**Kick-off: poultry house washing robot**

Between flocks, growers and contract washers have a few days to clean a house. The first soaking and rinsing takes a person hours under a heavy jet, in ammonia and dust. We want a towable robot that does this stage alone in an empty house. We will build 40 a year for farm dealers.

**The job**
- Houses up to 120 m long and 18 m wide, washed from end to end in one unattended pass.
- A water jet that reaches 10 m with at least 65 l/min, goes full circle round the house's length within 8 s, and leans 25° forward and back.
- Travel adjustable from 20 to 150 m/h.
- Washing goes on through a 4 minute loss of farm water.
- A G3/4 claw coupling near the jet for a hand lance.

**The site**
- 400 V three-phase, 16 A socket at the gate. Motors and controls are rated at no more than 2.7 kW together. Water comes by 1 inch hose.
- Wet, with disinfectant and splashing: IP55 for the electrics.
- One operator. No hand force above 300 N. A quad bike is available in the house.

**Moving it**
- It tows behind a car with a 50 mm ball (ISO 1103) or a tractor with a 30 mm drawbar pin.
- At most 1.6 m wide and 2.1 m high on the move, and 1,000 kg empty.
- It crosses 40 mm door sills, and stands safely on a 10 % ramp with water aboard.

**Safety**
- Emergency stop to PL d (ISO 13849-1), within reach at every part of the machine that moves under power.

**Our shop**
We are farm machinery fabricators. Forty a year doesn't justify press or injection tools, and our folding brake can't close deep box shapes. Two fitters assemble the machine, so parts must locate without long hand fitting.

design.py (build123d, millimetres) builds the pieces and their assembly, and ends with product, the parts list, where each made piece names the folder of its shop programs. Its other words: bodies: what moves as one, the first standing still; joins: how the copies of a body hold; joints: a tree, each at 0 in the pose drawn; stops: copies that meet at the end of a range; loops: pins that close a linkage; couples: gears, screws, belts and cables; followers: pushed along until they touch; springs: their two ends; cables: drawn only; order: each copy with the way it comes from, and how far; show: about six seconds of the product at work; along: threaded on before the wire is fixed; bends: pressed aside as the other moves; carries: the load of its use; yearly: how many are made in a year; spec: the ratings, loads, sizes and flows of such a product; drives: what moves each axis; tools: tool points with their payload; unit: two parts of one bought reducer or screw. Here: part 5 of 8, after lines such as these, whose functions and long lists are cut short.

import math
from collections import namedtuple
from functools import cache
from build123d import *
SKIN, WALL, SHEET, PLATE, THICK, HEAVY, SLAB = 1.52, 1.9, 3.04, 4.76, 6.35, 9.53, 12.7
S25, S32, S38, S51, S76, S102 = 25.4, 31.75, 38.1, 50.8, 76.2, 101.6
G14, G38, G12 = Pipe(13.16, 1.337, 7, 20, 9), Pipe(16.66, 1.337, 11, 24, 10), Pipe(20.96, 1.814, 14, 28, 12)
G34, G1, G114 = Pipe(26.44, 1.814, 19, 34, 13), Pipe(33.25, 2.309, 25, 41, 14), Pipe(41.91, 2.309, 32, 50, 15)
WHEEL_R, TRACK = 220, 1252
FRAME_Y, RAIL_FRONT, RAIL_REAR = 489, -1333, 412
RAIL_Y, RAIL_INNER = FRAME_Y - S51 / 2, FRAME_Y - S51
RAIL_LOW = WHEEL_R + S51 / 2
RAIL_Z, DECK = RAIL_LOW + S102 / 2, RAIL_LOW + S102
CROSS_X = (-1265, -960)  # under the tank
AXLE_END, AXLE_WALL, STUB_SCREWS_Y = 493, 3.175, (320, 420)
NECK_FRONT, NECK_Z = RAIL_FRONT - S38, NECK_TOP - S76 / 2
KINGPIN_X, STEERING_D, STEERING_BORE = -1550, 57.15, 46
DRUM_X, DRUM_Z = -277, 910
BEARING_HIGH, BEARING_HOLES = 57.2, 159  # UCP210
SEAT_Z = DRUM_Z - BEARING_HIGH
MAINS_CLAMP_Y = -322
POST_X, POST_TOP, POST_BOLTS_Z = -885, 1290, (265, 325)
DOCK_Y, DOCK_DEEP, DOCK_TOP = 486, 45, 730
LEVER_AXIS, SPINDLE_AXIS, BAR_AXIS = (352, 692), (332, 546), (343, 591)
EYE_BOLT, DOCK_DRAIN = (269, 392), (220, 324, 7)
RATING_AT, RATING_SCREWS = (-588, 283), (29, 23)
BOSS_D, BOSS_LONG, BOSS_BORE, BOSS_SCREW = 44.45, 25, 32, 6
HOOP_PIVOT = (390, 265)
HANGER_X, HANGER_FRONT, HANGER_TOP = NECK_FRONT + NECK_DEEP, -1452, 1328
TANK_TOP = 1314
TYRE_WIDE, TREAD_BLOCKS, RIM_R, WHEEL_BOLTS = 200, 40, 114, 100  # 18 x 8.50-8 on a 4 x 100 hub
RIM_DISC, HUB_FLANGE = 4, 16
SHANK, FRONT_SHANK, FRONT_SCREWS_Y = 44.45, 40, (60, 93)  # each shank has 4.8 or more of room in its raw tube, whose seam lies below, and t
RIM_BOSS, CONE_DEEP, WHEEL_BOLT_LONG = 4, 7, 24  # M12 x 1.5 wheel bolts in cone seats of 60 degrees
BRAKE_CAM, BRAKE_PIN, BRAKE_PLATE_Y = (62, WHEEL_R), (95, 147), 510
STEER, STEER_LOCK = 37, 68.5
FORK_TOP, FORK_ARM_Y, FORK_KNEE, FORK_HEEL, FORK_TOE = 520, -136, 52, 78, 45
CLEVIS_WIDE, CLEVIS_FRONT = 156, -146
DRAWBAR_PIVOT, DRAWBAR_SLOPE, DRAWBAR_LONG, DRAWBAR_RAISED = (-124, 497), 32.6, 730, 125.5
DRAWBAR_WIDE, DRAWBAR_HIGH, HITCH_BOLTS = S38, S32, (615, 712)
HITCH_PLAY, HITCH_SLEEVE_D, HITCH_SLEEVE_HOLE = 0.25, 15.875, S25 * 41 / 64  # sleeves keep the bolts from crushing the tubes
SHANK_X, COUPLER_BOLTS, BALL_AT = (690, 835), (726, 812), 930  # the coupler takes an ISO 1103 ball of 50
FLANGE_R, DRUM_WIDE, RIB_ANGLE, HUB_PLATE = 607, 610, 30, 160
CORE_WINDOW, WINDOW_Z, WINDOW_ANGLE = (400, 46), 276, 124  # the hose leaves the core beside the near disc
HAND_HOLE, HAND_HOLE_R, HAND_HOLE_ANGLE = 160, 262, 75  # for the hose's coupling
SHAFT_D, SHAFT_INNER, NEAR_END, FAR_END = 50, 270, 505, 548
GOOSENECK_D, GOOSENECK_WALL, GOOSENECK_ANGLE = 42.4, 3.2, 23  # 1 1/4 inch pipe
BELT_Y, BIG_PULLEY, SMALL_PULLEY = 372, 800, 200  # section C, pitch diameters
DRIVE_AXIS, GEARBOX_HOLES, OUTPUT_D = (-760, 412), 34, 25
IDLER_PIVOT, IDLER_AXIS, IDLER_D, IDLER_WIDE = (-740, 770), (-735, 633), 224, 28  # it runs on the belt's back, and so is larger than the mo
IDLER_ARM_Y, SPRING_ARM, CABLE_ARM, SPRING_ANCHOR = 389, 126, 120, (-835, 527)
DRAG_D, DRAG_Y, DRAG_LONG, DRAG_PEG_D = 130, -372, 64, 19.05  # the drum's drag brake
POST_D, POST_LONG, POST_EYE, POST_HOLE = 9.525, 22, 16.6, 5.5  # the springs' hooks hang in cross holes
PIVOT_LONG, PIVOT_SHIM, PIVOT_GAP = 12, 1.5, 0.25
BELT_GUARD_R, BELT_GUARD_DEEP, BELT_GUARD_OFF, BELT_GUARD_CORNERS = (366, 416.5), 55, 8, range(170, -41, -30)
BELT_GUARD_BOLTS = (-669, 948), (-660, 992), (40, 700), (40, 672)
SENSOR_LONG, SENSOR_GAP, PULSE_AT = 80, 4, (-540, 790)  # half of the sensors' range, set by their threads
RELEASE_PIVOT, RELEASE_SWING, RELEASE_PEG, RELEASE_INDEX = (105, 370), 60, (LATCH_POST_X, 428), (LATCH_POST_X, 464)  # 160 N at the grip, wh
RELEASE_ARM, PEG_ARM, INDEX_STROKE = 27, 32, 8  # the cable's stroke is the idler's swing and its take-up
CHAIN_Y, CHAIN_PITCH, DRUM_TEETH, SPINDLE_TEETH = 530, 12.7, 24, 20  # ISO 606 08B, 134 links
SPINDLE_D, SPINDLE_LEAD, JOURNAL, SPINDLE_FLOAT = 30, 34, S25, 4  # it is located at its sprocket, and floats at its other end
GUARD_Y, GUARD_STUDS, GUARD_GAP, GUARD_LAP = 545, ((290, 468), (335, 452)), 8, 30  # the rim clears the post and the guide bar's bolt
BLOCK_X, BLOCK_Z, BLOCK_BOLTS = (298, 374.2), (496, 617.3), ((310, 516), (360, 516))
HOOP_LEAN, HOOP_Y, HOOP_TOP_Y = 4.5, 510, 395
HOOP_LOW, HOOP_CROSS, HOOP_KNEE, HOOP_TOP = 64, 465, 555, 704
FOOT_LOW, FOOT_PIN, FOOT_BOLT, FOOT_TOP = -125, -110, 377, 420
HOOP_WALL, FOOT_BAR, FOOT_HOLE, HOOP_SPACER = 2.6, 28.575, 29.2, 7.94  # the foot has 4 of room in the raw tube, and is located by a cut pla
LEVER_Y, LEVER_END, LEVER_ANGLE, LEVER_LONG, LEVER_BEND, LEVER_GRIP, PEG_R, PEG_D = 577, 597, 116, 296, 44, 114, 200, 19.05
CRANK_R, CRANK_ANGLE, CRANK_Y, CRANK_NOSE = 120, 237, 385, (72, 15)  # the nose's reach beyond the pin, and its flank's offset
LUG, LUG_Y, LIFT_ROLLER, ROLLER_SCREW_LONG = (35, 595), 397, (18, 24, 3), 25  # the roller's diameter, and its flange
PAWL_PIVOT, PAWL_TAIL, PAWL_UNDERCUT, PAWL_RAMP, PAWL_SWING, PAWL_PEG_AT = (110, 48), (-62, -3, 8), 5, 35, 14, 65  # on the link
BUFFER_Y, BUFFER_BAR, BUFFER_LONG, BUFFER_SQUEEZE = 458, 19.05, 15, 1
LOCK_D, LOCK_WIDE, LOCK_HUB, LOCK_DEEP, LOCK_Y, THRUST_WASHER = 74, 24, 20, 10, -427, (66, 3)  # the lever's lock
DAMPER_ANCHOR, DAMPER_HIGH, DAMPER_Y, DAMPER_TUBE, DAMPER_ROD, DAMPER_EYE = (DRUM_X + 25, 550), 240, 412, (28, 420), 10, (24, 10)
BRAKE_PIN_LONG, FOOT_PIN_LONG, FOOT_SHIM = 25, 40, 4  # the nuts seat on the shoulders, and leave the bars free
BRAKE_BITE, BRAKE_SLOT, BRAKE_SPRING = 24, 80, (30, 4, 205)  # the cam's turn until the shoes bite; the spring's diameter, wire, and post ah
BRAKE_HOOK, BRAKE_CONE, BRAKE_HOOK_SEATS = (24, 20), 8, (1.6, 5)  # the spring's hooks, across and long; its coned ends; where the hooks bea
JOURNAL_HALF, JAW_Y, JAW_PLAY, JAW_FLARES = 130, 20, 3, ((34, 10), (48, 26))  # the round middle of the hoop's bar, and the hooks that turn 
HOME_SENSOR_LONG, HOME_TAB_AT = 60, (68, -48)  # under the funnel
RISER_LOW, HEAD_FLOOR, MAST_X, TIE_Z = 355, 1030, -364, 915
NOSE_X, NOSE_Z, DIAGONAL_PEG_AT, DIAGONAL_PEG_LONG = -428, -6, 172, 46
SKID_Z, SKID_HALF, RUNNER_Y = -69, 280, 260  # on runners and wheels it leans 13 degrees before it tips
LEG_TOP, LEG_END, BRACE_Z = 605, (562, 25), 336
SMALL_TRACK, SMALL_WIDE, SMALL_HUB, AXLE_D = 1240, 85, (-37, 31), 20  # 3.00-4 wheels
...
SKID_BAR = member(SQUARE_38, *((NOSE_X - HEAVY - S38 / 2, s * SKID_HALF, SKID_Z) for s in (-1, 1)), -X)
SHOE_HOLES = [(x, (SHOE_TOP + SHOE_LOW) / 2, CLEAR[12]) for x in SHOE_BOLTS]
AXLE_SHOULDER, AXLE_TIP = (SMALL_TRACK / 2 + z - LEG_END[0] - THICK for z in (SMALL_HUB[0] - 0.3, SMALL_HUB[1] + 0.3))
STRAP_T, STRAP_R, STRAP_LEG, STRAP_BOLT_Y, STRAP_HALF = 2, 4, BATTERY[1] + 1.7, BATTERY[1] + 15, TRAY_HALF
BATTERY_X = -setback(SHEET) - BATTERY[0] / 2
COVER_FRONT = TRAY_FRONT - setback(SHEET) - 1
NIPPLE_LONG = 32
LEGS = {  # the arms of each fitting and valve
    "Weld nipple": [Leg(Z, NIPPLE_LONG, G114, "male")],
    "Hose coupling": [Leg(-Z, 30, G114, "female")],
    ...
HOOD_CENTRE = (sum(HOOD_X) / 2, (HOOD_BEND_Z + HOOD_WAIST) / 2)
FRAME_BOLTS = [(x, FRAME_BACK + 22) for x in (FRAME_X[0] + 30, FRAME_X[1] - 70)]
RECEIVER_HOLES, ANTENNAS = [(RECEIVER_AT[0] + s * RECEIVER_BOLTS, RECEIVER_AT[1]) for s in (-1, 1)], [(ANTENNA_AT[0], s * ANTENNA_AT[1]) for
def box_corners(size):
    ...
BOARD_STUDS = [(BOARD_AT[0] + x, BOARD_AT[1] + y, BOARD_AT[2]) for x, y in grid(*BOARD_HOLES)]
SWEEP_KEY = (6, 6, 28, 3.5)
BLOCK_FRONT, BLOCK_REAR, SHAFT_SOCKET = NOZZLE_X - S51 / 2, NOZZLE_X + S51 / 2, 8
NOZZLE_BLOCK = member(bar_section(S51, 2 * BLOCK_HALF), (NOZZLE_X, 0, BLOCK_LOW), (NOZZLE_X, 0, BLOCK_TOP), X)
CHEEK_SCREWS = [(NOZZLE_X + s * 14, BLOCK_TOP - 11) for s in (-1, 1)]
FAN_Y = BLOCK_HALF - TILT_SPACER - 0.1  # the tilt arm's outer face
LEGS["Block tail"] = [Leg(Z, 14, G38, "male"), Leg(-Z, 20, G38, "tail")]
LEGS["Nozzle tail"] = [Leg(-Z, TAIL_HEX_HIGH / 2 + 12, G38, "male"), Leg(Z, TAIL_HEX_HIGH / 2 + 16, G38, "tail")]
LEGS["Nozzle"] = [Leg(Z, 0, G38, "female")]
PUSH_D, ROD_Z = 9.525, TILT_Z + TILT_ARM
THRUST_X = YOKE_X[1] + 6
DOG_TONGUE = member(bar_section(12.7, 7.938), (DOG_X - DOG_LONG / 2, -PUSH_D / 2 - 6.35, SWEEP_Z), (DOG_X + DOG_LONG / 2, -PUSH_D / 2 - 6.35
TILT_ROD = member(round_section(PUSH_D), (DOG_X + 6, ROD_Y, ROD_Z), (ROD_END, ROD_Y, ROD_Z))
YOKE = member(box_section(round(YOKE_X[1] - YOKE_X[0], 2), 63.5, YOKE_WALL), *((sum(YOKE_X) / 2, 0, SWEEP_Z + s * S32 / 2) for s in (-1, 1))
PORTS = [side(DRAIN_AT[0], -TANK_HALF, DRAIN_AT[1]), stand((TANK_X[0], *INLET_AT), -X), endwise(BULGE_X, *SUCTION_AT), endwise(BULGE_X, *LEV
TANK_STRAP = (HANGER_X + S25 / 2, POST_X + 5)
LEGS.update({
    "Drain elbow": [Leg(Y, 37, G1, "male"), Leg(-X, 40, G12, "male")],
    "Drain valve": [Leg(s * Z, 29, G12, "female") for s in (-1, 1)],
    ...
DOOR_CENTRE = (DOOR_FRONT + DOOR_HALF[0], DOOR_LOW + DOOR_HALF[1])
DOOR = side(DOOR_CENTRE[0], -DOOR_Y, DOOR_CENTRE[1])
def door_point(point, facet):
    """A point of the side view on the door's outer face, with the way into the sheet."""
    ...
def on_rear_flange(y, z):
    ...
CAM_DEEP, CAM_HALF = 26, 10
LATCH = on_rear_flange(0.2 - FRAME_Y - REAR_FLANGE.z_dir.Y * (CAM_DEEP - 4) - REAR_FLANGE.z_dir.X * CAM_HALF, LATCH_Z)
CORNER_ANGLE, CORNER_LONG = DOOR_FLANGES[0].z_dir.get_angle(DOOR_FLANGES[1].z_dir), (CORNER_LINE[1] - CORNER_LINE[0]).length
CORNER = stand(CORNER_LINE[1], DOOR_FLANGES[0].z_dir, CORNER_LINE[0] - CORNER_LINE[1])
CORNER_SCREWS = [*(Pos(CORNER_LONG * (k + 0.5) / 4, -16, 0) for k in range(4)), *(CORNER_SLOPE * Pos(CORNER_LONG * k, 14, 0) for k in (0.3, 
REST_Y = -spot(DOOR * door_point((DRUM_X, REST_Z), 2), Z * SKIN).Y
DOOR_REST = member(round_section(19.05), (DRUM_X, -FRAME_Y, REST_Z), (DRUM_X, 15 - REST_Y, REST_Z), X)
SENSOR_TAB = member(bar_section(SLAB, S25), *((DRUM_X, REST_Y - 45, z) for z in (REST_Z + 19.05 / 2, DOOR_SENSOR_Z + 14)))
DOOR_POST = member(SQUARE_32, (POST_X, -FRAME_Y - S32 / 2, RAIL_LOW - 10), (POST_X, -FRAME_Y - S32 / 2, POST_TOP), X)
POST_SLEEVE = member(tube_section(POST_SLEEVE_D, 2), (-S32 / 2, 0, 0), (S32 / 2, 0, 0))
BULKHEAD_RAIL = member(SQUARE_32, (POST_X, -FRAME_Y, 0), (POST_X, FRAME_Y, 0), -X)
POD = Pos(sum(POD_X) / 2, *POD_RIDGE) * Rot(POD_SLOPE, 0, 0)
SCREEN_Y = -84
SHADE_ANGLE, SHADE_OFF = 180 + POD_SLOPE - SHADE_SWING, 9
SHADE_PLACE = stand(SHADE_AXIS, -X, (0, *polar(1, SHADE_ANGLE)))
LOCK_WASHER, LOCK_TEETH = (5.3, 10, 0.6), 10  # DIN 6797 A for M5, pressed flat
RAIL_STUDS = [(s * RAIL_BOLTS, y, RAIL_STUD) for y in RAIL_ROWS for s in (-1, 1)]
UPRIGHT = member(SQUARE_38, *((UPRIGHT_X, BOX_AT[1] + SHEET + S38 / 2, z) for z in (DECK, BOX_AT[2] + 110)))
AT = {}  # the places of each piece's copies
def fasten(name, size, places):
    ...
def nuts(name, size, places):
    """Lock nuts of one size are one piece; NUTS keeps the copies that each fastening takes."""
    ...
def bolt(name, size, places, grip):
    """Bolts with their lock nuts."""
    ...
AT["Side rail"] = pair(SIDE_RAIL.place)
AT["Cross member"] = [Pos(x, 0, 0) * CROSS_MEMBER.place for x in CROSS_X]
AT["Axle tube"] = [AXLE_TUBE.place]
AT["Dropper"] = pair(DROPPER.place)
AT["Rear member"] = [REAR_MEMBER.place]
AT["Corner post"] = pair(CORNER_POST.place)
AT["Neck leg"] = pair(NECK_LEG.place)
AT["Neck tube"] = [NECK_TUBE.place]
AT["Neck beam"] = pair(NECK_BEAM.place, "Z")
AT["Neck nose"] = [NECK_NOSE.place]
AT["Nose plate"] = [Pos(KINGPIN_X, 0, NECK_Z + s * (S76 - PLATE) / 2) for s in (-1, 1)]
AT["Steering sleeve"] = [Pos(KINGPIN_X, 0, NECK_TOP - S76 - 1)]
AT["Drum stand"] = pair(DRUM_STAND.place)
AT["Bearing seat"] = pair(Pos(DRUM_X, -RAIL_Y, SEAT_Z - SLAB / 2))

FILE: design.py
AT["Latch post"] = pair(LATCH_POST.place)
AT["Dock post"] = [side(LEVER_AXIS[0], -DOCK_Y, LEVER_AXIS[1])]
AT["Far dock post"] = [side(LEVER_AXIS[0], DOCK_Y, LEVER_AXIS[1])]
AT["Dock boss"] = [stand((x, s * (DOCK_Y - PLATE), z), Y * -s, X) for s in (-1, 1) for x, z in (LEVER_AXIS, SPINDLE_AXIS)]
AT["Hanger post"] = [HANGER_POST.place]
AT["Tank rail"] = pair(TANK_RAIL.place)
AT["Hanger cap"] = [Pos(HANGER_X + S25 / 2, 0, TANK_TOP - HEAVY / 2)]
AT["Hanger back"] = [endwise(HANGER_X - SHEET / 2, 0, HANGER_TOP - SHEET)]
AT["Hanger saddle"] = [Pos(HANGER_FRONT, 0, HANGER_TOP - SHEET)]
AT["Hanger tie"] = [HANGER_TIE.place]
AT["Lashing ring"] = [stand((CROSS_X[0] - S51 / 2, -170, DECK - 28), -X, -Y)]
AT["Eye bolt"] = pair(side(EYE_BOLT[0], -DOCK_Y, EYE_BOLT[1]))
nuts("Eye nut", "M10", behind(AT["Eye bolt"], PLATE))
AT["Rating plate"] = [side(RATING_AT[0], -FRAME_Y - 0.4, RATING_AT[1])]
fasten("Rating screw", "ISO7380 M4x6", [AT["Rating plate"][0] * Pos(*p, 0.4) for p in grid(*RATING_SCREWS)])

# Wheels and steering
FORK = Pos(KINGPIN_X, 0, 0) * Rot(0, 0, STEER)
DRAWBAR = FORK * Pos(DRAWBAR_PIVOT[0], 0, DRAWBAR_PIVOT[1]) * Rot(0, 0, 180) * Rot(0, DRAWBAR_SLOPE, 0)
WHEELS = [*pair(side(0, -TRACK / 2, WHEEL_R)), FORK * stand((0, 0, WHEEL_R), Y, X)]
AT["Tyre"] = AT["Rim"] = WHEELS
AT["Rear hub"] = AT["Rear stub"] = WHEELS[:2]
AT["Front hub"] = AT["Front stub"] = WHEELS[2:]
AT["Brake arm"] = pair(side(BRAKE_CAM[0], -BRAKE_ARM_Y, BRAKE_CAM[1]) * Rot(0, 0, bearing(BRAKE_CAM, BRAKE_PIN)))
AT["Wheel bolt with thread lock"] = [at * Pos(*polar(WHEEL_BOLTS / 2, 90 * k), RIM_DISC / 2 + RIM_BOSS) for at in WHEELS for k in range(4)]
fasten("Stub washer", "ISO7089 M12", [*(Pos(0, s * y, RAIL_LOW) for s in (-1, 1) for y in STUB_SCREWS_Y), *(FORK * Pos(0, -y, FORK_LOW + S51 / 2) for y in FRONT_SCREWS_Y)])
fasten("Stub screw with thread lock", "ISO4017 M12x30", [at * Pos(0, 0, WASHER[12][2]) for at in AT["Stub washer"]])

for name, m in (("Fork crown", FORK_CROWN), ("Fork shoulder", FORK_SHOULDER), ("Fork arm", FORK_ARM), ("Fork foot", FORK_FOOT), ("Steering stop", STEERING_STOP)):
    AT[name] = [FORK * m.place]
AT["Fork clevis"] = [FORK * Pos(-S51 / 2, 0, FORK_TOP)]
AT["Kingpin"] = [FORK * Pos(0, 0, FORK_TOP)]
AT["Steering bush"] = [stand((KINGPIN_X, 0, NECK_Z + s * (S76 / 2 + 1)), Z * s) for s in (-1, 1)]
AT["Kingpin washer"] = [FORK * Pos(0, 0, FORK_TOP + KINGPIN_TOP + PLATE / 2)]
fasten("Kingpin screw with thread lock", "ISO4762 M16x30", [FORK * Pos(0, 0, FORK_TOP + KINGPIN_TOP + PLATE)])
bolt("Drawbar", "ISO4014 M12x180", [FORK * side(DRAWBAR_PIVOT[0], -CLEVIS_WIDE / 2, DRAWBAR_PIVOT[1])], CLEVIS_WIDE)
for name, m in (("Drawbar eye", DRAWBAR_EYE), ("Drawbar tube", DRAWBAR_TUBE), ("Hitch riser", HITCH_RISER), ("Hitch shank", HITCH_SHANK)):
    AT[name] = [DRAWBAR * m.place]
AT["Drawbar gusset"] = [DRAWBAR * at for at in pair(Pos(S25 / 2, DRAWBAR_WIDE / 2, 3), "Z")]
AT["Hitch channel"] = [DRAWBAR * Pos(HITCH_FROM, 0, DRAWBAR_HIGH / 2)]
AT["Tractor eye"] = [DRAWBAR * Pos(HITCH_FROM - 40, 0, HITCH_TOP + HEAVY / 2)]
AT["Hitch grip"] = [DRAWBAR * endwise(GRIP_X, 0, HITCH_TOP)]
COUPLER = DRAWBAR * Pos(COUPLER_BOLTS[0], 0, HITCH_SHANK.place.position.Z)
AT["Hitch sleeve"] = [at * Pos(x, 0, 0) * HITCH_SLEEVE.place for at, bolts in ((DRAWBAR, HITCH_BOLTS), (COUPLER * Pos(-COUPLER_BOLTS[0], 0, 0), COUPLER_BOLTS)) for x in bolts]
AT["Ball coupler"] = [COUPLER]
AT["Coupler button"] = [COUPLER * Pos(BALL_AT - COUPLER_BOLTS[0] - 78, 0, S38 / 2 + 8)]
HITCH_WIDE = DRAWBAR_WIDE + 2 * (HITCH_PLAY + SHEET)
bolt("Hitch", "ISO4017 M10x60", [DRAWBAR * stand((x, HITCH_WIDE / 2, 0), Y) for x in HITCH_BOLTS], HITCH_WIDE)
bolt("Coupler", "ISO4017 M10x60", [COUPLER * stand((x - COUPLER_BOLTS[0], S38 / 2 + 3, 0), Y) for x in COUPLER_BOLTS], S38 + 6)

# Drum and drive
DRUM = side(DRUM_X, 0, DRUM_Z)
DRUM_SIDES = [DRUM * Rot(0, 0, RIB_ANGLE), DRUM * Rot(0, 0, RIB_ANGLE) * Rot(180, 0, 0)]
AT["Drum disc"] = [at * Pos(0, 0, DISC_Y - THICK / 2) * Rot(0, 0, HAND_HOLE_ANGLE - RIB_ANGLE) for at in DRUM_SIDES]
AT["Drum rim"] = [at * Pos(0, 0, DISC_Y + S32 / 2) * Rot(180, 0, RIM_SEAM) for at in DRUM_SIDES]
AT["Hub plate"] = [at * Pos(0, 0, DISC_Y + SLAB / 2) for at in DRUM_SIDES]
AT["Drum rib"] = [at * Pos(0, 0, DISC_Y) * Rot(0, 0, 90 * k) * DRUM_RIB.place for at in DRUM_SIDES for k in range(4)]
AT["Drum core"] = [DRUM * Rot(0, 0, WINDOW_ANGLE - 180)]
AT["Water shaft"] = [DRUM * Pos(0, 0, SHAFT_INNER)]
AT["Drive shaft"] = [DRUM * Rot(180, 0, 0) * Pos(0, 0, SHAFT_INNER)]
AT["Gooseneck"] = [DRUM * Rot(0, 0, GOOSENECK_ANGLE) * stand(Z * SHAFT_INNER, -Y, -Z)]
AT["Wound hose"] = [DRUM]
AT["Drum key"] = [DRUM * Pos(SHAFT_D / 2 - DRUM_KEY[3], 0, -y) for y in (BELT_Y, DRAG_Y)]
AT["Drag brake"] = [side(DRUM_X, DRAG_Y, DRUM_Z)]
AT["Drag brake arm"] = [AT["Drag brake"][0] * Rot(0, 0, -90)]
AT["Drag peg"] = [DRAG_PEG.place]
fasten("Drag set screw", "ISO4026 M8x16", [AT["Drag brake"][0] * stand((-SEAT_R - 16, 0, 25), -X)])
AT["Vent plug"] = [*(at * stand((*polar(RIM_INNER, a), 0), (*polar(-1, a), 0)) for at in AT["Drum rim"] for a in RIM_VENTS),
                   *(at * stand((x, S25 / 2, 0), Y) for at in AT["Drum rib"] for x in RIB_VENTS)]
AT["Pillow block"] = AT["Pillow insert"] = pair(side(DRUM_X, -RAIL_Y, DRUM_Z), "X")
fasten("Pillow set screw", "ISO4026 M8x8", [at * stand((0, SEAT_R + 8, 0.48 * UC210[3]), Y) for at in AT["Pillow insert"]])
bolt("Pillow", "ISO4017 M16x60", [Pos(DRUM_X + x, y, SEAT_Z + 25) for x, y in grid(BEARING_HOLES / 2, RAIL_Y)], 25 + SLAB)
fasten("Pillow washer", "ISO7089 M16", [at * Pos(0, 0, -3) for at in AT["Pillow bolt"]])
GEARBOX = side(DRIVE_AXIS[0], RAIL_INNER, DRIVE_AXIS[1])
AT["Drum pulley"] = [side(DRUM_X, BELT_Y, DRUM_Z) * Rot(180, 0, 0)]
AT["V belt"] = [side(DRUM_X, BELT_Y, DRUM_Z)]
AT["Reel gearmotor"] = AT["Reel gearmotor shaft"] = [GEARBOX]
AT["Motor pulley"] = [GEARBOX * Pos(0, 0, PULLEY_Z)]
AT["Motor key"] = [GEARBOX * Pos(OUTPUT_D / 2 - MOTOR_KEY[3], 0, PULLEY_Z)]
fasten("Pulley set screw", "ISO4026 M8x16", [AT["Drum pulley"][0] * stand((-SEAT_R - 16, 0, 25), -X), AT["Motor pulley"][0] * stand((-OUTPUT_D / 2 - 16, 0, 20), -X)])
AT["Motor plate"] = [GEARBOX * Pos(0, 0, THICK / 2)]
fasten("Gearmotor washer", "ISO7089 M8", [GEARBOX * Pos(x, y, THICK) for x, y in grid(GEARBOX_HOLES, GEARBOX_HOLES)])
fasten("Gearmotor screw", "ISO4017 M8x20", [at * Pos(0, 0, WASHER[8][2]) for at in AT["Gearmotor washer"]])
AT["Idler stud"] = [stand((IDLER_PIVOT[0], PLATE_Y, IDLER_PIVOT[1]), Z, -Y)]
AT["Idler arm"] = [side(IDLER_PIVOT[0], IDLER_ARM_Y + HEAVY / 2, IDLER_PIVOT[1]) * Rot(0, 0, IDLER_ANGLE)]
AT["Idler"] = AT["Idler axle"] = [side(IDLER_AXIS[0], BELT_Y, IDLER_AXIS[1])]
SPRING_ENDS = spring_ends(SPRING_EYE, SPRING_ANCHOR, SPRING_Y)
AT["Idler spring"] = [stand(SPRING_ENDS[0], SPRING_ENDS[1] - SPRING_ENDS[0])]
AT["Spring post"] = [stand((x, y, z), X, towards) for (x, z), y, towards in ((SPRING_EYE, IDLER_ARM_Y + HEAVY, Y), (SPRING_ANCHOR, PLATE_Y, -Y))]
CABLE_EYE, RELEASE_EYE = polar(CABLE_ARM, IDLER_ANGLE + 90, IDLER_PIVOT), polar(RELEASE_ARM, RELEASE_EYE_ANGLE, RELEASE_PIVOT)
BOWDEN_Y, BOWDEN_END = HEAVY / 2 + 9 - RELEASE_Y, polar(110, IDLER_ANGLE, CABLE_EYE)
AT["Cable stop"] = [stand((BOWDEN_END[0], PLATE_Y, BOWDEN_END[1]), (cos(IDLER_ANGLE + 90), 0, sin(IDLER_ANGLE + 90)), -Y), stand((RELEASE_PIVOT[0] - 150, BOWDEN_Y, DECK), Y, Z)]
AT["Release lever"] = [side(RELEASE_PIVOT[0], -RELEASE_Y, RELEASE_PIVOT[1])]
AT["Release handle"], AT["Release stop"], AT["Release lug"] = [RELEASE_HANDLE.place], [RELEASE_STOP.place], [RELEASE_LUG.place]
AT["Index plunger"] = AT["Index pin"] = [side(RELEASE_INDEX[0], -FRAME_Y - S25, RELEASE_INDEX[1])]
AT["Belt guard"], AT["Guard lug"] = [side(DRUM_X, PLATE_Y - BELT_GUARD_OFF, DRUM_Z)], [GUARD_LUG.place]
AT["Guard spacer"] = [side(x, PLATE_Y, z) for x, z in BELT_GUARD_BOLTS]
bolt("Belt guard", "ISO4017 M6x25", [stand((x, RAIL_INNER, z), Y) for x, z in BELT_GUARD_BOLTS], THICK + BELT_GUARD_OFF + SHEET)
AT["Drum sensor"] = [stand((PULSE_AT[0], BELT_Y + 9 + SENSOR_GAP, PULSE_AT[1]), Y)]  # it counts the pulley's spokes
AT["Sensor nut"] = [stand((PULSE_AT[0], RAIL_INNER, PULSE_AT[1]), Y)]

# Hose guide
GUIDE = side(SPINDLE_AXIS[0], 0, SPINDLE_AXIS[1])
AT["Dock bush"] = [stand((x, s * DOCK_Y, z), Y * s, X) for s in (-1, 1) for x, z in (LEVER_AXIS, SPINDLE_AXIS)]
fasten("Bush set screw with thread lock", "ISO4026 M6x8", [at * stand((BOSS_D / 2, 0, BOSS_LONG / 2), X) for at in AT["Dock boss"]])
AT["Spindle"] = [GUIDE * Rot(0, 180, 0)]
AT["Drum sprocket"] = [side(DRUM_X, CHAIN_Y, DRUM_Z)]
AT["Spindle sprocket"] = [GUIDE * Pos(0, 0, -CHAIN_Y)]
AT["Chain"] = [side(DRUM_X, CHAIN_Y, DRUM_Z)]
fasten("Sprocket set screw", "ISO4026 M8x10", [AT[name][0] * stand((0, r + 10, 18), Y) for name, r in (("Drum sprocket", SEAT_R), ("Spindle sprocket", JOURNAL / 2))])
AT["Chain guard"], AT["Guard back"] = ([side(SPINDLE_AXIS[0], y, SPINDLE_AXIS[1])] for y in (GUARD_Y + SKIN, DOCK_Y + SHEET / 2))
AT["Guard stud"] = [stand((x, DOCK_Y, z), Z, Y) for x, z in GUARD_STUDS]
fasten("Guard screw with thread lock", "ISO7380 M6x12", [stand((x, GUARD_Y + SKIN, z), Y) for x, z in GUARD_STUDS])
AT["Guide bar"] = [GUIDE_BAR.place]
fasten("Guide bar bolt with thread lock", "ISO4017 M10x25", [stand((BAR_AXIS[0], s * DOCK_Y, BAR_AXIS[1]), Y * s) for s in (-1, 1)])
fasten("Guide bar washer", "ISO7089 M10", behind(AT["Guide bar bolt with thread lock"], PLATE))
AT["Guide block"] = [GUIDE]
AT["Follower"] = [GUIDE * stand((0, -FOLLOWER_DEEP, 0), Y)]
AT["Guide cheek"], AT["Far guide cheek"] = ([GUIDE * Pos(0, 0, s * S76 / 2)] for s in (1, -1))
AT["Guide roller"] = [side(x, 0, z) for x, z in ROLLERS]
AT["Roller sleeve"] = [stand((x, 0, z), Z, Y) * ROLLER_SLEEVE.place for x, z in ROLLERS]
bolt("Guide", "ISO4017 M8x100", [side(x, -S76 / 2 - SHEET, z) for x, z in (*BLOCK_BOLTS, *ROLLERS)], S76 + 2 * SHEET)

# Lift hoop and lever
for name, m, flip in (("Hoop leg", HOOP_LEG, "Y"), ("Hoop shoulder", HOOP_SHOULDER, "Y"), ("Hoop foot", HOOP_FOOT, "Y"), ("Claw tip", CLAW_TIP, "Y"), ("Claw brace", CLAW_BRACE, "Y")):
    AT[name] = pair(HOOP * m.place, flip)
AT["Hoop bar"], AT["Hoop journal"], AT["Hoop tie"] = pair(HOOP * HOOP_BAR.place), [HOOP * HOOP_JOURNAL.place], [HOOP * HOOP_TIE.place]
AT["Claw"] = pair(HOOP * stand(CLAW_ROOT - CLAW_OUT * (S38 / 2), Y, CLAW_OUT), "Z")
AT["Hoop leg plate"] = pair(HOOP * Pos(0, -FOOT_Y, HOOP_LOW), "X")
AT["Hoop lug"] = [HOOP * side(0, LUG_Y + HEAVY / 2, HOOP_TOP)]
AT["Mast funnel"] = [HOOP * Pos(0, 0, HOOP_CROSS - (S38 + THICK) / 2)]
HOME_TAB = HOOP * stand((*HOME_TAB_AT, HOOP_CROSS - S38 / 2 - THICK), X, -Z)
HOME_AXIS = HOME_TAB * stand(X * (SENSOR_TAB.length - 14), -Y)
AT["Home sensor"] = [HOME_AXIS * Pos(0, 0, HOME_TAB_AT[1] + S51 / 2 + SENSOR_GAP)]
AT["Sensor nut"].append(HOME_AXIS * Pos(0, 0, SLAB / 2))
AT["Hoop spacer"] = pair(side(HOOP_PIVOT[0], -FRAME_Y - HOOP_SPACER / 2, HOOP_PIVOT[1]))
BAR_INNER = BRAKE_ARM_Y - 1.5 * THICK - 0.5
bolt("Hoop pivot", "ISO4014 M12x110", pair(HOOP * stand((0, -FOOT_OUTER - 0.2, 0), -Y)), FOOT_OUTER + 0.2 - RAIL_INNER)
fasten("Hoop foot screw with thread lock", "ISO4017 M10x25", pair(HOOP * stand((0, -HOOP_Y - S38 / 2, FOOT_BOLT), -Y)))
BRAKE_BAR_ANGLE = bearing(BRAKE_PIN, on_hoop((0, FOOT_PIN)))
AT["Brake bar"] = pair(side(BRAKE_PIN[0], -BAR_INNER - THICK / 2, BRAKE_PIN[1]) * Rot(0, 0, BRAKE_BAR_ANGLE), "Z")
AT["Foot pin"] = pair(HOOP * stand((0, -FOOT_OUTER, FOOT_PIN), -Y))
AT["Foot pin shim"] = behind(AT["Foot pin"], FOOT_BAR)
nuts("Foot pin nut", "M8", behind(AT["Foot pin"], FOOT_PIN_LONG))
AT["Brake pin"] = pair(stand((BRAKE_PIN[0], THICK / 2 + BRAKE_PIN_LONG - BRAKE_ARM_Y, BRAKE_PIN[1]), Y))
BRAKE_POST = polar(-BRAKE_SPRING[2], BRAKE_BAR_ANGLE, BRAKE_PIN)
BRAKE_HOOKS = [polar(seat, BRAKE_BAR_ANGLE, axis) for seat, axis in zip(BRAKE_HOOK_SEATS, (BRAKE_POST, BRAKE_PIN))]
BRAKE_HOOKS_Y = BAR_INNER - POST_EYE, BRAKE_ARM_Y - THICK / 2 - BRAKE_PIN_LONG + BRAKE_SPRING[1] / 2  # in the post's hole, and under the pin's head
BRAKE_SPRING_ENDS = [[Vector(x, s * y, z) for (x, z), y in zip(BRAKE_HOOKS, BRAKE_HOOKS_Y)] for s in (-1, 1)]
AT["Brake spring"] = [stand(a, b - a, Y.cross(b - a)) for a, b in BRAKE_SPRING_ENDS]
LEVER, CRANK = (side(LEVER_AXIS[0], 0, LEVER_AXIS[1]) * Rot(0, 0, a) for a in (LEVER_ANGLE, CRANK_ANGLE))
AT["Lever"] = [LEVER * Pos(S25 / 2, 0, LEVER_Y) * Rot(90, 0, 0)]
AT["Lever plug"] = [AT["Lever"][0] * Pos(LEVER_LONG - S25 / 2, 0, 0) * Rot(0, 0, LEVER_BEND) * endwise(LEVER_GRIP, 0, 0)]
AT["Lever hub"] = [LEVER * Pos(0, 0, HUB_START)]
AT["Lever shaft"] = [CRANK * Rot(0, 90, 0) * LEVER_SHAFT.place]
AT["Lever peg"], AT["Buffer block"] = [LEVER_PEG.place], [BUFFER_BLOCK.place]
AT["Hoop buffer"] = [endwise(BUFFER_X, BUFFER_Y, BUFFER_Z)]
AT["Crank"] = [CRANK * Pos(0, 0, -CRANK_Y - HEAVY / 2)]
AT["Crank hub"] = [CRANK * Pos(0, 0, -CRANK_Y - HEAVY - CRANK_HUB_LONG)]
AT["Crank pin"] = [CRANK * stand(Z * -y, X) for y in (CRANK_PIN_Y, LOCK_PIN_Y)]
AT["Thrust washer"] = [LEVER * Pos(0, 0, COLLAR_START)]
AT["Lock ring"], AT["Lock tab"] = [CRANK * stand(Z * (LOCK_WIDE / 2 - LOCK_Y), -Z, X)], [LOCK_TAB.place]
AT["Index plunger"] = AT["Index pin"] = [*AT["Index pin"], Pos(LEVER_AXIS[0], LOCK_Y, DOCK_TOP + S25)]
AT["Stand stud"], AT["Hoop stud"] = [STAND_STUD.place], [HOOP * HOOP_STUD.place]
AT["Damper"] = AT["Damper rod"] = [side(DAMPER_ANCHOR[0], DAMPER_Y, DAMPER_ANCHOR[1]) * Rot(0, 0, bearing(DAMPER_ANCHOR, DAMPER_PIN))]
LINK = side(CRANK_PIN[0], CRANK_Y - 5, CRANK_PIN[1]) * Rot(0, 0, LINK_ANGLE)
AT["Lift link"], AT["Pawl peg"], AT["Pawl"] = [LINK], [LINK * PAWL_PEG.place], [LINK * Pos(*PAWL_PIVOT, -HEAVY - PIVOT_GAP)]
AT["Lift roller"] = AT["Roller screw"] = [side(LUG_PIN[0], LUG_Y - ROLLER_SCREW_LONG, LUG_PIN[1])]
AT["Shaft collar"] = [side(LEVER_AXIS[0], COLLAR_START + COLLAR_LONG, LEVER_AXIS[1])]
fasten("Collar set screw", "ISO4026 M8x8", [AT["Shaft collar"][0] * stand((0, S25 / 2 + 8, COLLAR_LONG / 2), Y)])

# Carriage
for name, m in (("Riser", RISER), ("Diagonal", DIAGONAL), ("Diagonal peg", DIAGONAL_PEG), ("Mast", MAST), ("Mast tie", MAST_TIE), ("Holder", HOLDER), ("Holder bar", HOLDER_BAR)):
    AT[name] = [CARRIAGE * m.place]
AT["Carriage leg"], AT["Leg brace"] = pair(CARRIAGE * CARRIAGE_LEG.place), pair(CARRIAGE * LEG_BRACE.place)
AT["Riser foot"] = [CARRIAGE * Pos(0, 0, RISER_LOW - THICK / 2)]
AT["Riser cap"], AT["Mast plate"], AT["Head shim"] = ([CARRIAGE * Pos(0, 0, HEAD_FLOOR - low)] for low in (THICK / 2, WALL + THICK / 2, WALL / 2))
AT["Mast gusset"] = [CARRIAGE * side(0, 0, 0)]
AT["Skid plate"], AT["Skid bar"] = [CARRIAGE * endwise(NOSE_X - HEAVY / 2, 0, NOSE_Z)], [CARRIAGE * SKID_BAR.place]
AT["Runner"], AT["Runner shoe"] = (pair(CARRIAGE * side(0, -y, 0), "Z") for y in (RUNNER_Y, RUNNER_Y + (HEAVY + SLAB) / 2))
bolt("Shoe", "ISO4017 M12x40", [at for x, z, _ in SHOE_HOLES for at in pair(CARRIAGE * side(x, -RUNNER_Y - HEAVY / 2 - SLAB, z))], HEAVY + SLAB)
AT["Leg plate"] = pair(CARRIAGE * side(0, -LEG_END[0] - THICK / 2, 0), "X")
AT["Axle pin"] = pair(CARRIAGE * side(0, -LEG_END[0] - THICK, 0))
AT["Carriage tyre"] = AT["Carriage rim"] = pair(CARRIAGE * side(0, -SMALL_TRACK / 2, 0))
AT["Axle washer"] = [at * Pos(0, 0, AXLE_TIP + SHEET / 2) for at in AT["Axle pin"]]
fasten("Axle screw with thread lock", "ISO4017 M8x20", [at * Pos(0, 0, AXLE_TIP + SHEET) for at in AT["Axle pin"]])
CLAMPS = [(MAST_X, HOOK_Z), *((0, z) for z in HOLDER_CLAMPS)]
AT["Hook plate"] = [CARRIAGE * endwise(MAST_FRONT - SLAB / 2, 0, HOOK_Z)]
AT["Clamp plate"] = [CARRIAGE * endwise(x + s * (S51 + HEAVY) / 2, 0, z) for x, z in CLAMPS for s in (-1, 1)][1:]

bolt("Hook", "ISO4017 M8x90", [CARRIAGE * stand((MAST_FRONT - SLAB, s * CLAMP_BOLTS / 2, HOOK_Z), -X) for s in (-1, 1)], SLAB + S51 + HEAVY)
bolt("Clamp", "ISO4017 M8x90", [CARRIAGE * endwise(S51 / 2 + HEAVY, s * CLAMP_BOLTS / 2, z) for z in HOLDER_CLAMPS for s in (-1, 1)], S51 + 2 * HEAVY)
AT["Hook"] = [CARRIAGE * side(HOOP_BAR_AT[0], s * JAW_Y, HOOP_BAR_AT[1]) for s in (-1, 1)]
AT["Catch stud"], AT["Catch peg"] = ([CARRIAGE * stand((CATCH_PIVOT[0], S51 / 2, CATCH_PIVOT[1] - low), Z, Y)] for low in (0, PEG_ARM))
CATCH = CARRIAGE * Pos(CATCH_PIVOT[0], 0, CATCH_PIVOT[1])
AT["Catch"] = [CATCH * side(0, CATCH_Y + PIVOT_GAP + HEAVY / 2, 0)]
AT["Spring post"] += [CATCH * stand((x, y, z), Z, towards) for (x, z), y, towards in zip(CATCH_POSTS, (CATCH_Y + PIVOT_GAP, S51 / 2), (-Y, Y))]
AT["Spring post"] += [stand((BRAKE_POST[0], s * BAR_INNER, BRAKE_POST[1]), Z, Y * -s) for s in (-1, 1)]
CATCH_SPRING_ENDS = [spot(CATCH, end) for end in spring_ends(*CATCH_POSTS, (CATCH_Y + S51 / 2) / 2)]
AT["Catch spring"] = [stand(CATCH_SPRING_ENDS[0], CATCH_SPRING_ENDS[1] - CATCH_SPRING_ENDS[0])]
PIVOT_SEATS = [side(IDLER_PIVOT[0], PLATE_Y - IDLER_STUD_LONG, IDLER_PIVOT[1]), side(CRANK_PIN[0], CRANK_Y, CRANK_PIN[1]), LINK * stand((*PAWL_PIVOT, -HEAVY / 2), -Z), CATCH * stand(Y * CATCH_Y, Y), stand((RELEASE_PIVOT[0], -FRAME_Y, RELEASE_PIVOT[1]), Y),
               *(side(x, DAMPER_SEAT, z) for x, z in (DAMPER_ANCHOR, DAMPER_PIN))]
AT["Pivot screw"] = AT["Pivot shim"] = [at * Pos(0, 0, PIVOT_LONG) for at in PIVOT_SEATS]
TRAY = CARRIAGE * Pos(MAST_FRONT, 0, TRAY_Z)
AT["Battery tray"], AT["Tray strut"] = [TRAY], [TRAY * side(0, 0, 0)]
AT["Battery"] = [TRAY * Pos(BATTERY_X, s * (BATTERY[1] / 2 + 0.2), SHEET) * Rot(0, 0, 90 - 90 * s) for s in (-1, 1)]
AT["Battery strap"] = [TRAY * endwise(BATTERY_X, -STRAP_HALF, SHEET + STRAP_T / 2)]
AT["Battery cover"] = AT["Battery cover side"] = [TRAY * Pos(0, 0, COVER_TOP)]
bolt("Battery", "ISO4762 M6x16", [TRAY * Pos(BATTERY_X, s * STRAP_BOLT_Y, SHEET + STRAP_T + SKIN) for s in (-1, 1)], SHEET + STRAP_T + SKIN)
AT["Battery pad"] = [TRAY * Pos(BATTERY_X, 0, SHEET + BATTERY[2] - PAD_SQUEEZE + BATTERY_PAD / 2)]
AT["Charging plug"] = AT["Plug cap"] = [TRAY * stand((-139, LEAD_Y, -18), (-0.3, 0, -1))]
AT["Weld nipple"] = [CARRIAGE * Pos(0, 0, HEAD_FLOOR), CARRIAGE * stand((NOSE_X - HEAVY, 0, NOSE_Z), -X), AT["Gooseneck"][0] * stations(GOOSENECK)[-1].location]
AT["Hose coupling"] = [at * Pos(0, 0, NIPPLE_LONG + 30 - G114.grip) for at in AT["Weld nipple"][1:]]
AT["Riser tee"] = [CARRIAGE * Pos(0, 0, TEE_Z)]
AT["Riser nipple"] = [CARRIAGE * Pos(0, 0, (RISER_VALVE_Z - 45 + TEE_Z + 38) / 2)]
AT["Riser valve"] = [CARRIAGE * stand(Z * RISER_VALVE_Z, -Z, X)]
AT["Riser elbow"] = [CARRIAGE * Pos(0, 0, SWEEP_Z)]
AT["Branch elbow"] = [CARRIAGE * Pos(0, BRANCH_Y, TEE_Z)]
AT["Branch valve"] = [CARRIAGE * stand((0, BRANCH_Y, BRANCH_VALVE_Z), -Z, -Y)]
AT["Claw coupling"] = [CARRIAGE * Pos(0, BRANCH_Y, BRANCH_VALVE_Z - 61 + G34.grip)]
for name in ("Riser valve", "Branch valve"):
    AT[f"{name} lever"] = [AT[name][0] * Rot(-90, 0, 0)]

# Head
HEAD = CARRIAGE * Pos(0, 0, HEAD_FLOOR)
SWEEP = CARRIAGE * endwise(0, 0, SWEEP_Z)
AT["Head chassis"] = [HEAD]
fasten("Head washer", "ISO7089 M8", [HEAD * Pos(*p, SHEET) for p in HEAD_BOLTS])
bolt("Head", "ISO4017 M8x25", [HEAD * Pos(*p, SHEET + WASHER[8][2]) for p in HEAD_BOLTS], WASHER[8][2] + SHEET + WALL + THICK)
AT["Hood side"], AT["Far hood side"] = ([CARRIAGE * side(HOOD_CENTRE[0], s * HOOD_HALF, HOOD_CENTRE[1])] for s in (-1, 1))
AT["Hood rib"] = [HEAD * endwise(x, 0, 0) for x in (HEAD_FRONT + SHEET + THICK / 2, HEAD_REAR - SHEET - THICK / 2)]
fasten("Hood screw with thread lock", "ISO7380 M5x10", [CARRIAGE * stand((x, y, z), X * s) for x, s in ((HEAD_FRONT, -1), (HEAD_REAR, 1)) for y, z in HOOD_SCREWS])
AT["Drive frame"] = [CARRIAGE * side(0, FRAME_BACK, 0)]
bolt("Frame", "ISO4017 M6x16", [HEAD * Pos(*p, 2 * SHEET) for p in FRAME_BOLTS], 2 * SHEET)
BOARD_BOX_PLACE = CARRIAGE * stand((BOARD_BOX_AT[0], FRAME_BACK + SHEET, BOARD_BOX_AT[1]), Y, -X)
AT["Board box"], AT["Board box lid"] = [BOARD_BOX_PLACE], [BOARD_BOX_PLACE * Pos(0, 0, BOARD_BOX[2])]
fasten("Board box screw with thread lock", "ISO7380 M5x16", behind([BOARD_BOX_PLACE * Pos(*p, 0) for p in box_corners(BOARD_BOX)], SHEET))
fasten("Board lid screw", "ISO4762 M5x25", [BOARD_BOX_PLACE * Pos(*p, BOARD_BOX[2] + BOX_LID - 8) for p in box_corners(BOARD_BOX)])
AT["Small gland"] = [BOARD_BOX_PLACE * stand((x, -BOARD_BOX[1] / 2, BOARD_GLAND_Z), -Y, Z) for x in BOARD_GLANDS.values()]
AT["Small gland nut"] = behind(AT["Small gland"], BOX_WALL)
AT["Head board"] = [BOARD_BOX_PLACE * Pos(BOARD_AT)]
AT["Heat pad"] = [BOARD_BOX_PLACE * Pos(BOARD_AT[0] + BOARD_PLUGS[axis] - shift, BOARD_AT[1] + BRIDGE_Y, BOX_WALL) for axis, shift in (("sweep", 0), ("tilt", 6))]
fasten("Board screw with thread lock", "ISO4762 M3x6", [BOARD_BOX_PLACE * Pos(x, y, z + BOARD_THICK) for x, y, z in BOARD_STUDS])
AT["Grommet"] = [HEAD * Pos(*FLOOR_GROMMET, 0), CARRIAGE * stand((FRAME_GROMMET[0], FRAME_BACK, FRAME_GROMMET[1]), Y), AT["Battery cover"][0] * stand((COVER_FRONT, 0, -COVER_GROMMET), -X)]
AT["Antenna"] = [HEAD * stand((*p, 0), -Z) for p in ANTENNAS]
AT["Stop receiver"] = [HEAD * Pos(*RECEIVER_AT, SHEET)]
bolt("Receiver", "ISO4762 M6x16", [HEAD * Pos(*p, SHEET + 3) for p in RECEIVER_HOLES], SHEET + 3)
AT["Antenna nut"] = behind(AT["Antenna"], SHEET)
AT["Battery switch"] = [CARRIAGE * endwise(HEAD_FRONT + SHEET, 0, SWITCH_Z)]
AT["Battery switch knob"] = [CARRIAGE * stand((HEAD_FRONT, 0, SWITCH_Z), -X, Y)]
AT["Fuse holder"] = [HEAD * stand((*FUSE_AT, 0), -Z)]
AT["Fuse nut"] = behind(AT["Fuse holder"], SHEET)
AT["Wire holder"] = [CARRIAGE * endwise(HEAD_FRONT + SHEET, *WIRE_HOLDER)]
fasten("Wire holder screw", "ISO7380 M5x16", [CARRIAGE * stand((HEAD_FRONT, *WIRE_HOLDER), -X)])
FORWARD = lambda x: CARRIAGE * stand((x, 0, SWEEP_Z), -X, -Y)
AT["Sweep bearing"], AT["Sweep bearing insert"] = [FORWARD(HEAD_REAR - SHEET)], [FORWARD(HEAD_REAR - SHEET - 15)]
bolt("Sweep bearing", "ISO7380 M10x30", [SWEEP * Pos(s * BEARING_PITCH / 2, 0, HEAD_REAR) for s in (-1, 1)], SHEET + 11)
fasten("Sweep set screw", "ISO4026 M6x6", [AT["Sweep bearing insert"][0] * stand((0, SWEEP_SEAT / 2 + 5.99, 0.48 * UC204[3]), Y)])
AT["Sweep gearmotor"] = AT["Sweep gearmotor shaft"] = [FORWARD(FRAME_X[1])]
fasten("Sweep gearmotor screw with thread lock", "ISO4017 M6x12", [SWEEP * Pos(x, y, FRAME_X[1] + SHEET) for x, y in grid(SWEEP_HOLES, SWEEP_HOLES)])
AT["Sweep shaft"] = AT["Push rod"] = [SWEEP]
AT["Sweep key"] = [SWEEP * Pos(0, SWEEP_SEAT / 2 - SWEEP_KEY[3], SWEEP_END - 0.1)]
fasten("Key set screw", "ISO4026 M5x6", [FORWARD(FRAME_X[1]) * stand((0, SWEEP_SEAT / 2 + 8.5, 60), Y)])
AT["Nozzle block"] = [CARRIAGE * NOZZLE_BLOCK.place]
AT["Swivel"] = AT["Swivel rotor"] = [SWEEP * Pos(0, 0, BLOCK_REAR)]
AT["Nozzle cheek"] = [CARRIAGE * side(NOZZLE_X, -BLOCK_HALF - THICK / 2, TILT_Z)]
fasten("Cheek screw", "ISO7380 M6x16", [CARRIAGE * side(x, -BLOCK_HALF - THICK, z) for x, z in CHEEK_SCREWS])
AT["Tilt arm"] = [CARRIAGE * side(NOZZLE_X, -FAN_Y, TILT_Z)]
AT["Tilt pivot"] = [CARRIAGE * stand((NOZZLE_X, TILT_PIVOT_LONG - BLOCK_HALF, TILT_Z), Y)]
AT["Tilt spacer"] = [CARRIAGE * stand((NOZZLE_X, -BLOCK_HALF, TILT_Z), Y)]
fasten("Tilt pivot nut", "ISO4035 M6", [CARRIAGE * side(NOZZLE_X, -BLOCK_HALF - THICK, TILT_Z)])
fasten("Block screw", "ISO4762 M6x8", [CARRIAGE * stand((NOZZLE_X + s * S51 / 2, *BLOCK_SCREW_AT), X * s) for s in (-1, 1)])
AT["Block tail"] = [CARRIAGE * Pos(NOZZLE_X, 0, BLOCK_LOW - 4)]
AT["Nozzle tail"], AT["Nozzle"] = [CARRIAGE * Pos(NOZZLE_X, 0, SHELF_Z + SHEET + TAIL_HEX_HIGH / 2)], [CARRIAGE * Pos(NOZZLE_X, 0, SHELF_Z)]
AT["Dog tongue"], AT["Tilt rod"] = [CARRIAGE * DOG_TONGUE.place], [CARRIAGE * TILT_ROD.place]
AT["Dog"] = [CARRIAGE * side(DOG_X, -PUSH_D / 2 - 12.7 - PLATE / 2, SWEEP_Z)]
fasten("Dog screw with thread lock", "ISO4762 M4x20", [CARRIAGE * stand((DOG_X + s * DOG_SCREWS / 2, PUSH_D / 2, SWEEP_Z), Y) for s in (-1, 1)])
AT["Tilt pin"] = [CARRIAGE * side(NOZZLE_X, ROD_Y + PUSH_D / 2, ROD_Z)]
AT["Yoke"] = [CARRIAGE * YOKE.place]
AT["Thrust bearing"], AT["Thrust bearing insert"] = [SWEEP * Pos(0, 0, YOKE_X[1])], [SWEEP * Pos(0, 0, THRUST_X)]
fasten("Thrust bearing screw", "ISO4762 M4x10", [SWEEP * Pos(s * SMALL_PITCH / 2, 0, YOKE_X[1] + 4.5) for s in (-1, 1)])
fasten("Thrust set screw", "ISO4026 M3x3", [SWEEP * stand((0, 6.99, THRUST_X + 0.48 * SU08[3]), Y)])
AT["Tilt actuator"] = AT["Tilt actuator rod"] = [SWEEP * Pos(0, 0, FRAME_X[0])]
fasten("Actuator screw", "ISO7380 M5x12", [CARRIAGE * stand((FRAME_X[0] - SHEET, y, SWEEP_Z + z), -X) for y, z in ACTUATOR_HOLES])
fasten("Yoke screw", "ISO4762 M8x16", [SWEEP * Pos(0, 0, YOKE_X[0] + YOKE_WALL)])

# Tank and pump
AT["Tank"] = [Location()]
AT["Tank port"] = PORTS

AT["Lid ring"] = AT["Tank lid"] = [Pos(*LID_AT, TANK_TOP)]
AT["Tank strap"] = [Pos(0, 0, TANK_TOP + STRAP_SPACER + WALL / 2)]
AT["Strap spacer"] = [Pos(x, 0, TANK_TOP) for x in TANK_STRAP]
AT["Tank pad"] = [Pos(sum(TANK_X) / 2, 0, TANK_TOP + STRAP_SPACER - TANK_PAD[1] / 2)]
fasten("Strap screw", "ISO4017 M8x25", [Pos(TANK_STRAP[0], 0, TANK_TOP + STRAP_SPACER + WALL)])
bolt("Strap", "ISO4017 M8x25", [Pos(TANK_STRAP[1], 0, TANK_TOP + STRAP_SPACER + WALL)], STRAP_SPACER + 2 * WALL)


def screwed(name, leg, mouth):
    """The centre of a fitting whose arm is screwed onto what ends at mouth."""
    arm = LEGS[name][leg]
    return mouth - arm.way * (arm.length - arm.pipe.grip)


def mouth(name, leg):
    return spot(AT[name][0], LEGS[name][leg].way * LEGS[name][leg].length)


AT["Drain elbow"] = [Pos(screwed("Drain elbow", 0, spot(PORTS[0], Z * PORT_LONG)))]
AT["Drain valve"] = [stand(mouth("Drain elbow", 1) - X * (29 - G12.grip), -X, Z)]
AT["Drain nipple"] = [AT["Drain valve"][0] * Pos(0, 0, 29 + 18 - G12.grip)]
AT["Drain valve lever"] = [AT["Drain valve"][0] * Rot(-90, 0, 0)]
AT["Inlet elbow"] = [Pos(screwed("Inlet elbow", 0, spot(PORTS[1], Z * PORT_LONG)))]
AT["Inlet valve"] = [stand(screwed("Inlet valve", 0, mouth("Inlet elbow", 1)), Z, -Y)]
AT["Inlet valve lever"] = [AT["Inlet valve"][0] * Rot(-90, 0, 0)]
AT["Filling valve"] = [Pos(screwed("Filling valve", 0, mouth("Inlet valve", 1)))]
AT["Hose clip"] = [Pos(mouth("Filling valve", 1) + Z * HOSE_CLIP_HIGH)]
AT["Suction tail"] = [at * Pos(0, 0, 7) for at in (PORTS[2] * Pos(0, 0, PORT_LONG), stand((PUMP_AT[0], PUMP_AT[1] + PUMP_PORT, SUCTION_AT[1]), Y))]
AT["Level sensor"] = [PORTS[3] * Pos(0, 0, PORT_LONG + 2)]
AT["Pump shelf"] = [Pos(0, 0, DECK - THICK / 2)]
AT["Shelf gusset"] = [endwise(GUSSET_X, -FRAME_Y, DECK - THICK)]
AT["Earth lug"] = [Pos(*EARTH_AT, DECK)]
bolt("Earth", "ISO4017 M6x16", [Pos(*EARTH_AT, DECK + 0.8)], THICK + 0.8)
AT["Pump"] = [Pos(*PUMP_AT, DECK)]
bolt("Pump", "ISO4017 M10x35", [Pos(PUMP_AT[0] + x, PUMP_AT[1] + y, DECK + 14) for x, y in grid(*PUMP_BOLTS)], 14 + THICK)
AT["Discharge tee"] = [Pos(screwed("Discharge tee", 0, Vector(PUMP_AT[0] + PUMP_PORT, PUMP_AT[1], DISCHARGE_Z)))]
AT["Check valve"] = [Pos(screwed("Check valve", 0, mouth("Discharge tee", 1)))]
AT["Pressure sensor"] = [Pos(screwed("Pressure sensor", 0, mouth("Discharge tee", 2)))]
AT["Frost cock"] = [stand(FROST_COCK, Z, -Y)]
AT["Frost cock lever"] = [AT["Frost cock"][0] * Rot(-90, 0, 0)]
AT["Rotary union"] = AT["Union rotor"] = [side(DRUM_X, -NEAR_END - 2, DRUM_Z)]
AT["Union stay"] = [Pos(DRUM_X, -RAIL_Y - 35, SEAT_Z - SLAB / 2)]

# Doors, bulkhead and screen
AT["Door"], AT["Far door"] = [DOOR], [side(DOOR_CENTRE[0], DOOR_Y, DOOR_CENTRE[1])]
AT["Corner strap"] = [DOOR * CORNER, twin(DOOR * CORNER, "X") * Pos(-CORNER_LONG, 0, 0)]
fasten("Corner screw with thread lock", "ISO7380 M4x6", [at for screw_at in CORNER_SCREWS for at in pair(DOOR * CORNER * screw_at * Pos(0, 0, -SKIN) * Rot(180, 0, 0))])
bolt("Flange", "ISO7380 M4x8", [on_rear_flange(*FLANGE_SCREW)], SKIN)
AT["Door hinge"] = AT["Door hinge leaf"] = [at for z in HINGE_Z for at in pair(Pos(*HINGE_AT, z), "Z")]
fasten("Hinge screw with thread lock", "ISO7380 M6x8", [at for x in HINGE_SCREWS for z in HINGE_Z for at in pair(DOOR * door_point((x, z), 1) * Rot(180, 0, 0))])
AT["Latch housing"], AT["Latch handle"] = [LATCH * Rot(0, 0, 90), twin(LATCH)], pair(LATCH)
AT["Latch nut"] = behind(pair(LATCH), SKIN)
AT["Latch cam"] = pair(LATCH * Pos(0, 0, -CAM_DEEP))
fasten("Latch screw", "ISO7380 M5x10", behind(pair(LATCH), CAM_DEEP))
AT["Door rest"] = pair(DOOR_REST.place)
AT["Door buffer"] = pair(side(DRUM_X, 15 - REST_Y, REST_Z))
AT["Cable clip"] = [DOOR * door_point((CLIP_SCREWS[0][0], (CLIP_SCREWS[0][1] + CLIP_SCREWS[1][1]) / 2), 0) * Pos(0, 0, SKIN)]
fasten("Clip screw", "ISO7380 M6x16", [DOOR * door_point(p, 0) * Rot(180, 0, 0) for p in CLIP_SCREWS])
AT["Sensor tab"] = [SENSOR_TAB.place, Pos(DRUM_X, 0, REST_Z) * Rot(180, 0, 0) * Pos(-DRUM_X, 0, -REST_Z) * SENSOR_TAB.place, HOME_TAB]
DOOR_SENSORS = ((1, DOOR_SENSOR_Z), (-1, 2 * REST_Z - DOOR_SENSOR_Z))
AT["Door sensor"] = [stand((DRUM_X, -s * (spot(DOOR * door_point((DRUM_X, z), 2), Z * SKIN).Y + SENSOR_GAP), z), Y * -s, X) for s, z in DOOR_SENSORS]
AT["Sensor nut"] += [stand((DRUM_X, s * (SENSOR_TAB.place.position.Y - SLAB / 2), z), Y * -s, X) for s, z in DOOR_SENSORS]
AT["Door post"] = pair(DOOR_POST.place)
AT["Post sleeve"] = [Pos(POST_X, s * (FRAME_Y + S32 / 2), z) * Rot(0, 0, turn) * POST_SLEEVE.place for s in (-1, 1) for turn, heights in ((90, POST_BOLTS_Z), (0, BULKHEAD_BOLTS)) for z in heights]
AT["Bulkhead rail"] = [Pos(0, 0, z) * BULKHEAD_RAIL.place for z in BULKHEAD_RAILS]
bolt("Post", "ISO4014 M8x100", [at for z in POST_BOLTS_Z for at in pair(side(POST_X, -FRAME_Y - S32, z))], S32 + S51)
AT["Bulkhead"] = [endwise(BULKHEAD_X, 0, 0)]
bolt("Bulkhead", "ISO4017 M8x45", [stand((BULKHEAD_X, s * (FRAME_Y + S32 / 2), z), -X) for s in (-1, 1) for z in BULKHEAD_BOLTS], WALL + S32)
AT["Stop button"] = [Pos(POST_X + 12, STOP_BUTTON_Y, TANK_TOP), CARRIAGE * stand((HEAD_FRONT, *HEAD_STOP_AT), -X, Y)]
AT["Stop button contacts"] = [*behind(AT["Stop button"][:1], WALL), *behind(AT["Stop button"][1:], SHEET)]
AT["Reel antenna"] = [Pos(POST_X + 12, REEL_ANTENNA_Y, TANK_TOP)]
AT["Antenna nut"] += behind(AT["Reel antenna"], WALL)
AT["Screen pod"], AT["Screen"] = [POD], [POD * Pos(0, SCREEN_Y, 0)]
AT["Shade"] = AT["Shade hinge"] = AT["Shade hinge leaf"] = [SHADE_PLACE]
AT["Shade handle"] = [SHADE_PLACE * stand((SHADE[1] - 16, SHADE_OFF + SKIN, 0), Y, Z)]
fasten("Shade screw", "ISO7380 M5x12", [SHADE_PLACE * stand((SHADE[1] - 16, SHADE_OFF, s * SHADE_SCREWS / 2), -Y) for s in (-1, 1)])

# Switchgear
BOX_PLACE = side(*BOX_AT)
AT["Upright"], AT["Box plate"] = [UPRIGHT.place], [BOX_PLACE * Pos(0, 0, -SHEET / 2)]
AT["Control box"], AT["Control box lid"] = [BOX_PLACE], [BOX_PLACE * Pos(0, 0, BOX[2])]
fasten("Lid screw", "ISO4762 M5x25", [BOX_PLACE * Pos(*p, BOX[2] + BOX_LID - 8) for p in box_corners(BOX)])
AT["Din rail"] = [BOX_PLACE * Pos(0, y, RAIL_STUD) for y in RAIL_ROWS]
RAIL_SEATS, BOX_SEATS = [BOX_PLACE * Pos(x, y, z + 1) for x, y, z in RAIL_STUDS], behind([BOX_PLACE * Pos(*p, 0) for p in box_corners(BOX)], SHEET)
AT["Lock washer"] = RAIL_SEATS + BOX_SEATS
fasten("Rail screw", "ISO4762 M5x10", [at * Pos(0, 0, LOCK_WASHER[2]) for at in RAIL_SEATS])
fasten("Box screw", "ISO7380 M5x16", [at * Pos(0, 0, LOCK_WASHER[2]) for at in BOX_SEATS])
for name, (row, x, *_) in SWITCHGEAR.items():
    AT[name] = [AT["Din rail"][row] * Pos(x, 0, 0)]
AT["Gland"] = [BOX_PLACE * stand((x, -BOX[1] / 2, z), -Y) for x, z in GLANDS.values()]
AT["Gland nut"] = behind(AT["Gland"], BOX_WALL)
AT["Inverter"] = [stand((INVERTER_AT[0], RAIL_INNER, INVERTER_AT[1]), Y, -X)]
fasten("Inverter screw", "ISO4762 M5x10", [AT["Inverter"][0] * Pos(*p, 4) for p in grid(*INVERTER_HOLES)])
AT["Mains clamp"] = [stand((CROSS_X[0] - S51 / 2, MAINS_CLAMP_Y, RAIL_Z), -X, Y)]
fasten("Mains clamp screw", "ISO4762 M6x30", [AT["Mains clamp"][0] * Pos(0, 0, 23.5)])
AT["Mains plug"] = [stand((-1425, -45, 815), (-0.5, -0.35, -0.8))]

if __name__ == "__main__":
    assembly = Compound(children=[
        *[at * piece for piece in [make_side_rail()] for at in AT["Side rail"]],  # Side rail
        *[at * piece for piece in [make_cross_member()] for at in AT["Cross member"]],  # Cross member
        *[at * piece for piece in [make_axle_tube()] for at in AT["Axle tube"]],  # Axle tube
        *[at * piece for piece in [make_dropper()] for at in AT["Dropper"]],  # Dropper
        *[at * piece for piece in [make_rear_member()] for at in AT["Rear member"]],  # Rear member
